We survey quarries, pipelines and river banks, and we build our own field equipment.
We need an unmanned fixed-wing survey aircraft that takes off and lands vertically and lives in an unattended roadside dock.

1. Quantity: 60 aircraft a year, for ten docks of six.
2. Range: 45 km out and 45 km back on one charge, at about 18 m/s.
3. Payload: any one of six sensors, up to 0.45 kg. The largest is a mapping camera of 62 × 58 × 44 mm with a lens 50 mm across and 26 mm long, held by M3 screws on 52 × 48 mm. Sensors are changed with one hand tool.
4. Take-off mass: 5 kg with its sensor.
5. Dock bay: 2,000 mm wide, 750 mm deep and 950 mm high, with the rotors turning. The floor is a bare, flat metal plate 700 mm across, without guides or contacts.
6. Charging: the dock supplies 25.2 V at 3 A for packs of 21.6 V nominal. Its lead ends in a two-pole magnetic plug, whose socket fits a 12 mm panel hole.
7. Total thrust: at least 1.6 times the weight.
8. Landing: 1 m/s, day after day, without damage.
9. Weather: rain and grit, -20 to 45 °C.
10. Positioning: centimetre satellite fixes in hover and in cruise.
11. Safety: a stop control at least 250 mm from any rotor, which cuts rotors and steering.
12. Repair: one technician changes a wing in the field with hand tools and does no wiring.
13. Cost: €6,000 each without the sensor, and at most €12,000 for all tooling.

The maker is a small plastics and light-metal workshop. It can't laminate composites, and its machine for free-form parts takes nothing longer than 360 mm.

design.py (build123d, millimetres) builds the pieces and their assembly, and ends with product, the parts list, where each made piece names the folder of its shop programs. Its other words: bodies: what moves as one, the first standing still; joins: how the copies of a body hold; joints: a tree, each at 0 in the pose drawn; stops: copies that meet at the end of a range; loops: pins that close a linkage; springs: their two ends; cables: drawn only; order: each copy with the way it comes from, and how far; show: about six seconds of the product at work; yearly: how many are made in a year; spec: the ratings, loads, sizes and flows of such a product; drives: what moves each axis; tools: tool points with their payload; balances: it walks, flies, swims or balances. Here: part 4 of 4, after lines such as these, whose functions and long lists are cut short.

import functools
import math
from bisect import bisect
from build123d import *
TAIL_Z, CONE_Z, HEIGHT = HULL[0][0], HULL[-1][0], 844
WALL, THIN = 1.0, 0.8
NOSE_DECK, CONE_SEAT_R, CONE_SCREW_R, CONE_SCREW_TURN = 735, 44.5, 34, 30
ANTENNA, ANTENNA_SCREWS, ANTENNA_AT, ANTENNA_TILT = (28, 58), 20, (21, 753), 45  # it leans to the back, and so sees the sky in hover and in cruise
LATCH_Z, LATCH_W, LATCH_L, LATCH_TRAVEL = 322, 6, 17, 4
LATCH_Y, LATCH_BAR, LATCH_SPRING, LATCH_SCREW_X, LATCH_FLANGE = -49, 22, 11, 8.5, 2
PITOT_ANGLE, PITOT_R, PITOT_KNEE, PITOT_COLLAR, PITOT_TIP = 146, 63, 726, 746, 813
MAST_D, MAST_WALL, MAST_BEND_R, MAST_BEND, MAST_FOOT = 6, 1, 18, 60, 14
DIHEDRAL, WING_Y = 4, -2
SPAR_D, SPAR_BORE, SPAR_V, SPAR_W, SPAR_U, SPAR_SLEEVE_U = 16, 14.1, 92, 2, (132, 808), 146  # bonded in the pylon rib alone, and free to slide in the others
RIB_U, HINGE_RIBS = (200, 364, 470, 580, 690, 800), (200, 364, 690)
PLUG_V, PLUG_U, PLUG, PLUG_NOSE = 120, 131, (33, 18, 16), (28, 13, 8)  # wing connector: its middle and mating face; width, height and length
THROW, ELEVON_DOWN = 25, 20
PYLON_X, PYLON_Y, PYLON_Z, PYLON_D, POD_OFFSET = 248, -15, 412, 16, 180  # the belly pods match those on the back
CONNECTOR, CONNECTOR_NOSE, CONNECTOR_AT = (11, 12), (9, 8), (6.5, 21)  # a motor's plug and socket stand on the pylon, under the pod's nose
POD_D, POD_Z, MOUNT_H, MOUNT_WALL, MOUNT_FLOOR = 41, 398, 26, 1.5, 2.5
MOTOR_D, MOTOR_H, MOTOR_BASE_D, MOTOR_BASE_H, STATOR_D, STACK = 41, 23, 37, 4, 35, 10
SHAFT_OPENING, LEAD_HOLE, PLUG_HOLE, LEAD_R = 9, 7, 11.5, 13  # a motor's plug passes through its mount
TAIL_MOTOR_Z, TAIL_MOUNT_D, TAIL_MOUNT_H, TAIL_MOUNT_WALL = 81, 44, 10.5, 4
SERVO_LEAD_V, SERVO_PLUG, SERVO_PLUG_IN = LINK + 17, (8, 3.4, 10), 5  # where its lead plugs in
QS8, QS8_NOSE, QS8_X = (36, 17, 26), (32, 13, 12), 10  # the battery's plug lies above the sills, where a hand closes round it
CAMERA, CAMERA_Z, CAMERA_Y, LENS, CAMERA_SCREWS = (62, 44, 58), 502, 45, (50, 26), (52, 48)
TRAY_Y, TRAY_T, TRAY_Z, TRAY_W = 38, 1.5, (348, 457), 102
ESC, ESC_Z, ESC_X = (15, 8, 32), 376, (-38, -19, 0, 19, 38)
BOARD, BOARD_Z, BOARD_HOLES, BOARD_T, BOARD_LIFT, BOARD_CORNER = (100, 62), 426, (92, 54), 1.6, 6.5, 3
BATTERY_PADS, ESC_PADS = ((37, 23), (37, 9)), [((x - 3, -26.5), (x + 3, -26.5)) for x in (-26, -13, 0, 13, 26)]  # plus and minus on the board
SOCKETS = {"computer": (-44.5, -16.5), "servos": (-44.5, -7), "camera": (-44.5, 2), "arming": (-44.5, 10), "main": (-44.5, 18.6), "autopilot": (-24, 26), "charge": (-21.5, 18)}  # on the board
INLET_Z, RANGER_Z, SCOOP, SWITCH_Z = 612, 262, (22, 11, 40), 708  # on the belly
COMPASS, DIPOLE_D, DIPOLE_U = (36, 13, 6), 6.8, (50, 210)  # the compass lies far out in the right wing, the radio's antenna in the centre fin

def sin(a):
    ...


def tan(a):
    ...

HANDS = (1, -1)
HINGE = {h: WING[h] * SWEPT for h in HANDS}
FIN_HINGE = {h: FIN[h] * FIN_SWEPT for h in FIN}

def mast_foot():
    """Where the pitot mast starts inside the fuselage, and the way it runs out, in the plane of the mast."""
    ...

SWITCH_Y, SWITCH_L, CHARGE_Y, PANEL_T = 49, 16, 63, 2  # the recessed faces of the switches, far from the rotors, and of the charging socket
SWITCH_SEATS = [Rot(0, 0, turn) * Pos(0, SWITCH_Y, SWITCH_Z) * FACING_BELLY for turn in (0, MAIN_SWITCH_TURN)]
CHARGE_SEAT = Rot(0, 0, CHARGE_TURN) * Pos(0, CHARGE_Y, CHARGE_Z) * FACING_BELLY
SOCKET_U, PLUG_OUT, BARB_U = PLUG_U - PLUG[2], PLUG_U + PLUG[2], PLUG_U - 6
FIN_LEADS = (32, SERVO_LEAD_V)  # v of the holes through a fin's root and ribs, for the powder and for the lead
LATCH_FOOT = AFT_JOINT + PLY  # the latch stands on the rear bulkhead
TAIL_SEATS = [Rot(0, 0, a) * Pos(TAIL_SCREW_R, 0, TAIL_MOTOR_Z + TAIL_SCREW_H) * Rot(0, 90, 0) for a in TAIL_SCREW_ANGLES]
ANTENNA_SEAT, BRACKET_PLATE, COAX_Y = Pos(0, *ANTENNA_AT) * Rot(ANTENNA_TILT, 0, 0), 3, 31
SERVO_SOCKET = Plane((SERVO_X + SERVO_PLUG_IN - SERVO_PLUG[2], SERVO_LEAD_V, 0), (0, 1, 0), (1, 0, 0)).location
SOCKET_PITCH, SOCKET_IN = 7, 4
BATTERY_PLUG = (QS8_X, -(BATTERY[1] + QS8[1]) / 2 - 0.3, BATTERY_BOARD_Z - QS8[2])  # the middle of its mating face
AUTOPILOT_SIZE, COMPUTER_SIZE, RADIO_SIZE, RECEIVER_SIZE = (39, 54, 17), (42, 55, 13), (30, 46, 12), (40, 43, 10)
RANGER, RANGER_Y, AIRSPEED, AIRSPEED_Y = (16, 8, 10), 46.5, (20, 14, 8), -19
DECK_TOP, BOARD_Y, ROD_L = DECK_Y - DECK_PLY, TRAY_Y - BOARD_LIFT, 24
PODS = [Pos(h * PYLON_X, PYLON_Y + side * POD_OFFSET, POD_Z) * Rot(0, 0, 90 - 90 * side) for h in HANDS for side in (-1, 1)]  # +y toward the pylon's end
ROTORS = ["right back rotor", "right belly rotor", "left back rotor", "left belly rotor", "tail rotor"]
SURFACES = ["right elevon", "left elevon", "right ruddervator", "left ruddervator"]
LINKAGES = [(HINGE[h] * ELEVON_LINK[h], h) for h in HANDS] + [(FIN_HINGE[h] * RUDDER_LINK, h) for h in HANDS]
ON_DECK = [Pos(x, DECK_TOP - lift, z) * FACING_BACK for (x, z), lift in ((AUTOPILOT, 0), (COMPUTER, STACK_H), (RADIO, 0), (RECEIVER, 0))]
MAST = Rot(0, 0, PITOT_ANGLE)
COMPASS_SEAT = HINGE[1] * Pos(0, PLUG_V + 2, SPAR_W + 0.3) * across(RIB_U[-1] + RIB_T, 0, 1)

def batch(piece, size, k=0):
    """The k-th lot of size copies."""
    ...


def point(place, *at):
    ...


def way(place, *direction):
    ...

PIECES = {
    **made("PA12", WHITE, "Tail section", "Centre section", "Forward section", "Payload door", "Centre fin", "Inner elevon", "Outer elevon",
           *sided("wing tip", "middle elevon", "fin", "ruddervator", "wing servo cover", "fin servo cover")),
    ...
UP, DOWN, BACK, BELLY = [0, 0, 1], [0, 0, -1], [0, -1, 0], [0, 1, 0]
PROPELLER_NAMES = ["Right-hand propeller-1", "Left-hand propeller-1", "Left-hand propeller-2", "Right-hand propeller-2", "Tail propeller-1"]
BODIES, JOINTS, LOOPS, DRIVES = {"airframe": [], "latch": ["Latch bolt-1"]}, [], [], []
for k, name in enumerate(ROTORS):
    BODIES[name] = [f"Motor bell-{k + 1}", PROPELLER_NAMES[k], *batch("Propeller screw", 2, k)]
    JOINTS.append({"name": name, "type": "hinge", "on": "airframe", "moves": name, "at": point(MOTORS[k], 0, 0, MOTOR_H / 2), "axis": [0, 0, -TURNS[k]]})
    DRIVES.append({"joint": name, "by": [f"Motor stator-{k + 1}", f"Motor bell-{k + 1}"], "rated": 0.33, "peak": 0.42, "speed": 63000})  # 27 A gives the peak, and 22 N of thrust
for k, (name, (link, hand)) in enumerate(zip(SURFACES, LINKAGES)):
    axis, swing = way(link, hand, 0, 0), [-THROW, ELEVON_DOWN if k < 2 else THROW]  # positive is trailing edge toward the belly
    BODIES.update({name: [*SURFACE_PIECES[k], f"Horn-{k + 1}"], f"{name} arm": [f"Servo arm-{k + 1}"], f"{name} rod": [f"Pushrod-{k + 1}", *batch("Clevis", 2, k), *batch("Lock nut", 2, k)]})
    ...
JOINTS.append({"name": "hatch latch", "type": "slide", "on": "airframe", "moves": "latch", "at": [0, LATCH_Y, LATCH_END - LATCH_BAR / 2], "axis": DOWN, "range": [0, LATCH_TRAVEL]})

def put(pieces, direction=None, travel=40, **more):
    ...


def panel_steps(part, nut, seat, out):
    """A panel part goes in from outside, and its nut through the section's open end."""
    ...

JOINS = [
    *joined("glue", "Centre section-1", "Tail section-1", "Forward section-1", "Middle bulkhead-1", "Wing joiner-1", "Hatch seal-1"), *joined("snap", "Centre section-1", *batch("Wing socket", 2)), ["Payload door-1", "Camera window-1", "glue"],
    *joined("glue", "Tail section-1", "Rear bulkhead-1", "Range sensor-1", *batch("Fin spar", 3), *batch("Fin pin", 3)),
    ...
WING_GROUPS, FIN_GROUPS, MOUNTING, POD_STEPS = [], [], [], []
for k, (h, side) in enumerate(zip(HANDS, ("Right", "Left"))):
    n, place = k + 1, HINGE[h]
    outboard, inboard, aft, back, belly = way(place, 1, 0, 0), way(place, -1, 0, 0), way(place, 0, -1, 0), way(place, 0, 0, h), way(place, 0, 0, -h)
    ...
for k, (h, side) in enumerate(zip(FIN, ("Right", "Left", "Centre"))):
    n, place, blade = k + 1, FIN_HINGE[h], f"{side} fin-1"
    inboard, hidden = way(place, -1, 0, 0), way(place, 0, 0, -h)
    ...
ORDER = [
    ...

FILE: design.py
    {"group": "nose", "steps": [put("Front bulkhead-1"), put("@antenna", UP), put(batch("Bracket screw", 2), DOWN), put("@cone", UP, 80), put(batch("Cone screw", 3), DOWN), put("Airspeed sensor-1", DOWN)]},
    {"group": "forward", "steps": [
        put("Forward section-1"), put(batch("Magnet", 4), BACK), put("Battery tray-1", BACK, 130),
        *panel_steps("Arming switch-1", "Switch nut-1", SWITCH_SEATS[0], UP), *panel_steps("Main switch-1", "Switch nut-2", SWITCH_SEATS[1], UP),
        put("Pitot mast-1", way(MAST, *mast_foot()[1])), put("Pitot probe-1", UP), put("@nose", UP)]},
    {"group": "power", "steps": [
        put("Power tray-1"), put(batch("Board standoff", 4), BELLY), put(batch("Motor controller", 5), BACK), put(batch("Cable tie", 5), in_place="tied"), put("Power board-1", BACK), put(batch("Board screw", 4), BACK)]},
    {"group": "camera", "steps": [put("Payload cradle-1"), put("Camera-1", BACK, 60), put(batch("Camera screw", 4), BELLY)]},
    {"group": "payload", "steps": [
        put("Payload door-1"), put(batch("Door insert", 4), BACK), put("Camera window-1", BELLY), put(batch("Damper", 4), BACK), put("@camera", BACK), put(batch("Cradle screw", 4), BACK, 60)]},
    {"group": "avionics", "steps": [
        put("Avionics deck-1"), put(batch("Computer standoff", 4), BACK), put(batch("Computer screw", 4), BELLY), put(["Autopilot-1", "Companion computer-1", "Telemetry radio-1", "Satellite receiver-1"], BACK),
        put(batch("Computer screw", 4, 1), BACK)]},
    {"group": "hatch", "steps": [put("Hatch-1"), put(["Front hatch former-1", "Middle hatch former-1"], BELLY, 60), put(batch("Magnet", 4, 1), BELLY)]},
    *WING_GROUPS, *FIN_GROUPS,
    put("Tail section-1"), put("Range sensor-1", UP, 60), put("Rear bulkhead-1", UP), put("@latch", UP), put(batch("Latch screw", 2), UP), put("@centre", UP, 60), put("@forward", UP), put("Hatch seal-1", BACK, 60),
    *MOUNTING, *POD_STEPS, put("@tail drive", DOWN, 90), *[put(screw, way(seat, 0, 0, 1), 15) for screw, seat in zip(batch("Tail screw", 2), TAIL_SEATS)],
    put("@power", BACK, 140), put(batch("Tray screw", 4), BACK, 140), put(batch("Damper", 4, 1), BACK, 160), put("@avionics", BACK, 90), put(batch("Deck screw", 4), BACK, 90),
    put("@payload", BELLY, 90), put(batch("Door screw", 4), BELLY), put("Battery-1", BACK, 130), put(batch("Battery strap", 2), in_place="tied"), put("Battery plug-1", DOWN, 12),
    put("@hatch", BACK, 60, aside={"Latch bolt-1": [0, 0, -LATCH_TRAVEL]}), put(PROPELLER_NAMES, DOWN, 20), put(batch("Propeller screw", 10), DOWN, 20),
    put("Inlet filter-1", BELLY), put(["Pitot sleeve-1", "Streamer ring-1", "Streamer-1"], UP, 180),
]


# ---------------------------------------------------------------- the harness

# A sleeved bundle or a lead of several cores is drawn as one cable, and the small plugs in the units' sockets are left out
CABLE_BEND = 3.4  # in diameters


def cable(d, colour, *corners, bend=None):
    """A lead that runs straight from corner to corner, and round each corner on an arc."""
    corners = [Vector(*c) for c in corners]
    ways = [(b - a).normalized() for a, b in zip(corners, corners[1:])]
    points = [(corners[0], ways[0])]
    for corner, a, b in zip(corners[1:], ways, ways[1:]):
        run = (bend or CABLE_BEND * d) * tan(a.get_angle(b) / 2)
        points += [(corner - a * run, a), (corner + b * run, b)]
    points.append((corners[-1], ways[-1]))
    return {"d": d, "finish": f"{colour} rubber", "through": [["airframe", [round(c, 2) for c in p], [round(c, 4) for c in w]] for p, w in points]}


def servo_lead(*corners):
    """Three cores side by side: minus, plus and signal."""
    return [cable(1.1, colour, *[Vector(*c) + Vector(0.7, 0.7, 0.7) * k for c in corners]) for k, colour in zip((-1, 0, 1), ("brown", "red", "orange"))]


def motor_lead(*stations):
    """Three phases side by side, 16 AWG in thin ETFE (M22759/16); each station is a corner and the way across the cores there."""
    return [cable(2.1, colour, *[Vector(*corner) + Vector(*beside) * 2.2 * k for corner, beside in stations]) for k, colour in zip((-1, 0, 1), ("black", "red", "yellow"))]


def on_board(x, y, level):
    """From a pad or socket of the power board, straight out to a level."""
    return [(x, BOARD_Y - BOARD_T, BOARD_Z + y), (x, level, BOARD_Z + y)]


def on_module(k, size, column, end, level, beside=0):
    """From a socket of a unit on the deck; end is 1 toward the nose."""
    x, y, z = point(ON_DECK[k], column * SOCKET_PITCH + beside, end * (size[1] / 2 - SOCKET_IN), size[2] - 3)
    return [(x, y, z), (x, level, z)]


def on_autopilot(*where):
    return on_module(0, AUTOPILOT_SIZE, *where)


def on_controller(x, z, level):
    return [(x, TRAY_Y - ESC[1], ESC_Z + z), (x, level, ESC_Z + z)]


def in_wing(hand, *corners):
    return [point(HINGE[hand], u, v, hand * w) for u, v, w in corners]


def in_fin(hand, *corners):
    return [point(FIN_HINGE[hand], u, v, 0) for u, v in corners]


def behind(seat, *depths):
    """Out of the back of a panel part."""
    return [point(seat, 0, 0, -SWITCH_L - depth) for depth in (0, *depths)]


PLUG_X, PLUG_Y, PLUG_END = BATTERY_PLUG[0], BATTERY_PLUG[1], BATTERY_PLUG[2] - QS8[2]
POLES_APART, SIGNALS_APART, SENSOR_FACE = 9, 2.5, NOSE_DECK - AIRSPEED[2]
CABLES = [
    # Both battery leads bow out, so that the plug can be drawn
    cable(5, "red", (PLUG_X + 8, PLUG_Y, PLUG_END), (PLUG_X + 8, PLUG_Y, 521), (62, -38, 514), (68, 6, 496), (43, 12, 470), (38, 12, 449), on_board(*BATTERY_PADS[0], 0)[0]),
    cable(5, "black", (PLUG_X - 8, PLUG_Y, PLUG_END), (PLUG_X - 8, PLUG_Y - 5, 515), (62, -39, 507), (68, 0, 490), (42, 5, 470), (38, 5, 435), on_board(*BATTERY_PADS[1], 0)[0]),
    cable(4.5, "black", *on_controller(0, -12.5, LEAD_R), (0, LEAD_R, TAIL_MOTOR_Z - MOTOR_BASE_H - 1)),
    cable(3, "grey", *on_board(*SOCKETS["autopilot"], 10), (-42, -3, 474), (-63.5, -3, 484), (-62.5, -43, 482), *on_autopilot(-2, 1, -43)[::-1]),
    cable(3, "red", *on_board(*SOCKETS["servos"], 6), (-65, -4, 428), (-61, -47, 450), *on_autopilot(-1, 1, -47, -1.3)[::-1]),
    cable(3, "red", *on_board(*SOCKETS["computer"], 4), (0, -4, 414), (17, -45, 414), *on_module(1, COMPUTER_SIZE, -1, -1, -45)[::-1]),
    cable(3, "red", *on_board(*SOCKETS["camera"], 12), (-33, 10, 405), (-10, 13, 405), (-10, 14, CAMERA_Z - CAMERA[2] / 2)),  # the camera's leads have a loop that lets the door out
    cable(3, "black", (8, 10, CAMERA_Z - CAMERA[2] / 2), (8, 10, 410), (24, -50, 402), *on_module(1, COMPUTER_SIZE, 0, -1, -50)[::-1]),
    cable(3, "red", *behind(SWITCH_SEATS[0], 20), (-44, 6, 706), (-45, 12, 650), (-45, 14, 480), *on_board(*SOCKETS["arming"], 9)[::-1]),
    cable(3, "black", *behind(SWITCH_SEATS[1], 24), (-45, 0, 704), (-48, 8, 650), (-49, 17, 480), *on_board(*SOCKETS["main"], 14)[::-1]),
    cable(3, "red", *behind(CHARGE_SEAT, 22), (-20, 10, 380), *on_board(*SOCKETS["charge"], 6)[::-1]),
    cable(3, "grey", *on_autopilot(2, 1, -45), *on_module(1, COMPUTER_SIZE, -1, 1, -45)[::-1]),
    cable(2.5, "grey", *on_autopilot(1, 1, -43, 1.3), *on_module(2, RADIO_SIZE, -1, -1, -43)[::-1]),
    cable(3, "grey", *on_autopilot(0, 1, -39), *on_module(3, RECEIVER_SIZE, 1, 1, -39)[::-1]),
    cable(3, "grey", (-6, AIRSPEED_Y, SENSOR_FACE), (-6, AIRSPEED_Y, 712), (-43, -12, 703), (-43, -22, 640), (-44, -42, 590), *on_autopilot(-1, 1, -42, 1.3)[::-1]),
    cable(2.5, "black", point(ANTENNA_SEAT, 0, 0, -7), point(ANTENNA_SEAT, 0, 0, (ANTENNA_AT[0] - COAX_Y) / sin(ANTENNA_TILT)), (0, COAX_Y, 722), (-45, -6, 708), (-47, -18, 630), (-48, -42, 590), (-41, -44, 552),
          *on_module(3, RECEIVER_SIZE, -1, 1, -38)[::-1]),
    cable(3, "grey", (0, RANGER_Y, RANGER_Z + WALL + RANGER[2]), (0, RANGER_Y, 279), (8, 28, 302), (9, -12, 400), (-11.7, -40, 415), *on_autopilot(2, -1, -40, 1.3)[::-1]),
    cable(2.5, "black", *in_fin(0, (DIPOLE_U[0], FIN_LEADS[1]), (-8, FIN_LEADS[1])), (2, -26, 330), (48, -40, 410), (50, -42, 470), *on_module(2, RADIO_SIZE, 1, -1, -42)[::-1]),
    cable(2.5, "grey", *on_autopilot(1, 1, -52, -1.3), (0, -54, 420), (26, -30, 390), *in_wing(1, (SOCKET_U - 30, PLUG_V + SIGNALS_APART, SPAR_W), (SOCKET_U, PLUG_V + SIGNALS_APART, SPAR_W))),
    cable(2.5, "grey", *in_wing(1, (PLUG_OUT, PLUG_V + SIGNALS_APART, SPAR_W), (165, PLUG_V + SIGNALS_APART, SPAR_W), (RIB_U[0], 124, 7), (235, 140, 6), (270, 144, 2.5), (320, 144, 2.5), (350, 126, 2.5), (380, 122, 2.5)),
          point(COMPASS_SEAT, 0, 0, 0)),
]
for beside in (-0.95, 0.95):  # the pitot's two hoses, for ram and static pressure
    start, slope = mast_foot()
    knee, inside = PITOT_KNEE - MAST_BEND_R * tan(MAST_BEND / 2), start - slope * 7
    CABLES.append(cable(1.8, "white", point(MAST, PITOT_R, beside, PITOT_COLLAR - 12), point(MAST, PITOT_R, beside, knee), point(MAST, inside.X, beside, inside.Z),
                        (5 - 2 * beside, AIRSPEED_Y + 2, 704), (5 - 2 * beside, AIRSPEED_Y + 2, SENSOR_FACE), bend=MAST_BEND_R))
for k, (x, pads) in enumerate(zip(ESC_X, ESC_PADS)):
    CABLES += [cable(2.5, colour, *on_board(*pad, 19), *on_controller(x + beside, 6, 19)[::-1]) for pad, colour, beside in zip(pads, ("red", "black"), (-3.5, 3.5))]
    start = on_autopilot(k // 2 - 1 + (k == 4), -1, -40 - k, 1.3 if k % 2 else -1.3) if k < 4 else on_autopilot(2, -1, -44, -1.3)
    CABLES.append(cable(2, "white", *start, ((start[0][0] + x) / 2, -34, 400), *on_controller(x, -5, 0)[::-1]))
for k, h in enumerate(HANDS):
    upright, servo_v = way(HINGE[h], 0, 0, h), PLUG_V - SIGNALS_APART
    for out, v, controller_x, pod in ((-1, PLUG_V - POLES_APART, ESC_X[-1], PODS[2 * k]), (1, PLUG_V + POLES_APART, ESC_X[-2], PODS[2 * k + 1])):
        entry, (y, z) = WING_Y - PYLON_X * tan(DIHEDRAL) + 3.2 * out, CONNECTOR_AT
        over, aside = z + 2 * CONNECTOR[1], [-h * out, 0, 0]
        CABLES += [cable(4.5, "black", on_controller(h * controller_x, -12.5, 0)[0], *in_wing(h, (SOCKET_U - (42 if out < 0 else 60), v, SPAR_W), (SOCKET_U, v, SPAR_W))),
                   *motor_lead(*[(corner, upright) for corner in in_wing(h, (PLUG_OUT, v, SPAR_W), (RIB_U[0] + 12, v, SPAR_W))], ((h * (PYLON_X - 26), entry, PYLON_Z), UP), ((h * PYLON_X, entry, PYLON_Z), UP),
                               *[(point(pod, 0, *corner), aside) for corner in ((-60, PYLON_Z - POD_Z), (y - 15, PYLON_Z - POD_Z), (y - 15, over + 8), (y, over + 8), (y, over))]),
                   *motor_lead(*[(point(pod, 0, *corner), aside) for corner in ((y, z), (y, z - 5), (LEAD_R, MOUNT_FLOOR + 2), (LEAD_R, -MOTOR_BASE_H - 1))])]
    CABLES += [*servo_lead(*on_autopilot(h - (h < 0), -1, -46, 1.3), (h * 24, -34, 384), *in_wing(h, (SOCKET_U - 30, servo_v, SPAR_W), (SOCKET_U, servo_v, SPAR_W))),
               *servo_lead(*in_wing(h, (PLUG_OUT, servo_v, SPAR_W), (165, servo_v, SPAR_W), (RIB_U[0], PLUG_V, 8), (222, 112, 13), (238, 76, 12.3), (252, 54, 1), (310, 54, 1), (345, SERVO_LEAD_V + 6, 1), (368, SERVO_LEAD_V, -3.5)),
                           point(LINKAGES[k][0] * SERVO_SOCKET, 0, 0, 0)),  # with slack that lets the servo out of its bay
               *servo_lead(*on_autopilot(h - (h < 0), -1, -49, -1.3), (h * 14, -26, 375), (h * 14, -22, 295), *in_fin(h, (-8, SERVO_LEAD_V)), point(LINKAGES[k + 2][0] * SERVO_SOCKET, 0, 0, 0))]


def flying(turns, elevons, ruddervators, seconds):
    return {"move": {**dict.fromkeys(ROTORS, 360 * turns), **dict(zip(SURFACES, (*elevons, *ruddervators)))}, "seconds": seconds, "steady": True}


product = {
    "name": "Five-rotor tail-sitter survey aircraft",
    "yearly": 60,  # ten docks of six aircraft
    "pieces": PIECES,
    "bodies": BODIES,
    "joins": JOINS,
    "joints": JOINTS,
    "loops": LOOPS,
    "drives": DRIVES,
    "balances": True,  # it flies; on the ground it stands on its three feet
    "tools": [{"on": "Payload cradle-1", "at": [0, CAMERA_Y, CAMERA_Z], "payload_kg": 0.45}],
    "springs": [{"copy": "Latch spring-1", "from": ["airframe", [0, LATCH_Y, LATCH_FOOT]], "to": ["latch", [0, LATCH_Y, LATCH_FOOT + LATCH_SPRING]]}],
    "stops": [{"joint": "hatch latch", "at": 0, "between": ["Latch bolt-1", "Latch housing-1"]}, {"joint": "hatch latch", "at": LATCH_TRAVEL, "between": ["Latch bolt-1", "Rear bulkhead-1"]}],
    # Battery, 21.6 V (25.2 V full), 140 A for 10 s, 55 A in hover: QS8 plug (150 A) and 10 AWG to the power board, through fuse F1 (125 A) and the shunt to five outputs.
    # Each output, 27 A: its own 40 A fuse, 16 AWG to a 40 A controller, and three phases on to its motor: by wing plug, wing, pylon and motor plug, or by bullet plugs down the tail.
    # The motors have no encoder or brake. Each controller takes its signal from the autopilot.
    # The main switch drives Q3, behind fuse F7 (5 A): it turns off all the rails below, and with them the controllers. Charging goes on.
    # 12 V, 0.1 A (U4): the gates of Q1, Q2, Q6 and Q7 alone, through the arming switch. That is the stop button: it cuts all five controllers and, by U3, all four servos.
    # 5 V, 3 A (U2): autopilot; by the autopilot, radio, satellite receiver, compass (through the right wing's plug), airspeed sensor and range sensor, one lead each.
    # 7.4 V, 5 A (U3): the autopilot's servo rail, and from there the four servos, by wing plug or fin root.
    # 12 V, 1 A (A1): camera, whose pictures go to the computer. 5 V, 2 A (A2): computer. Both hang behind fuse F8 (2 A) and Q4, which the autopilot opens in the dock, where 6 W remain.
    # Each lead has a plug of its own kind at the board: computer PH 3, servos VH 2, camera XH 2, arming switch PH 2, main switch ZH 2, autopilot PH 7, charging XH 3.
    # Charging, 25.2 V, 3 A: from the dock's lead by the charging socket and diode D3.
    "cables": CABLES,
    "order": ORDER,
    "show": [flying(1, (0, 0), (0, 0), 1), flying(3, (-THROW, -THROW), (-THROW, -THROW), 1), flying(5, (ELEVON_DOWN, ELEVON_DOWN), (THROW, THROW), 1),
             flying(7, (-THROW, ELEVON_DOWN), (-THROW, THROW), 1), flying(9, (ELEVON_DOWN, -THROW), (THROW, -THROW), 1), flying(11, (0, 0), (0, 0), 1)],
    "spec": {"size": [1800, None, HEIGHT], "grams": 5000, "volts": 21.6,
             "loads": [{"on": mount_, "newtons": 22, "way": UP} for mount_ in ("Motor mount-1", "Tail motor mount-1")]},  # a rotor's full thrust
}
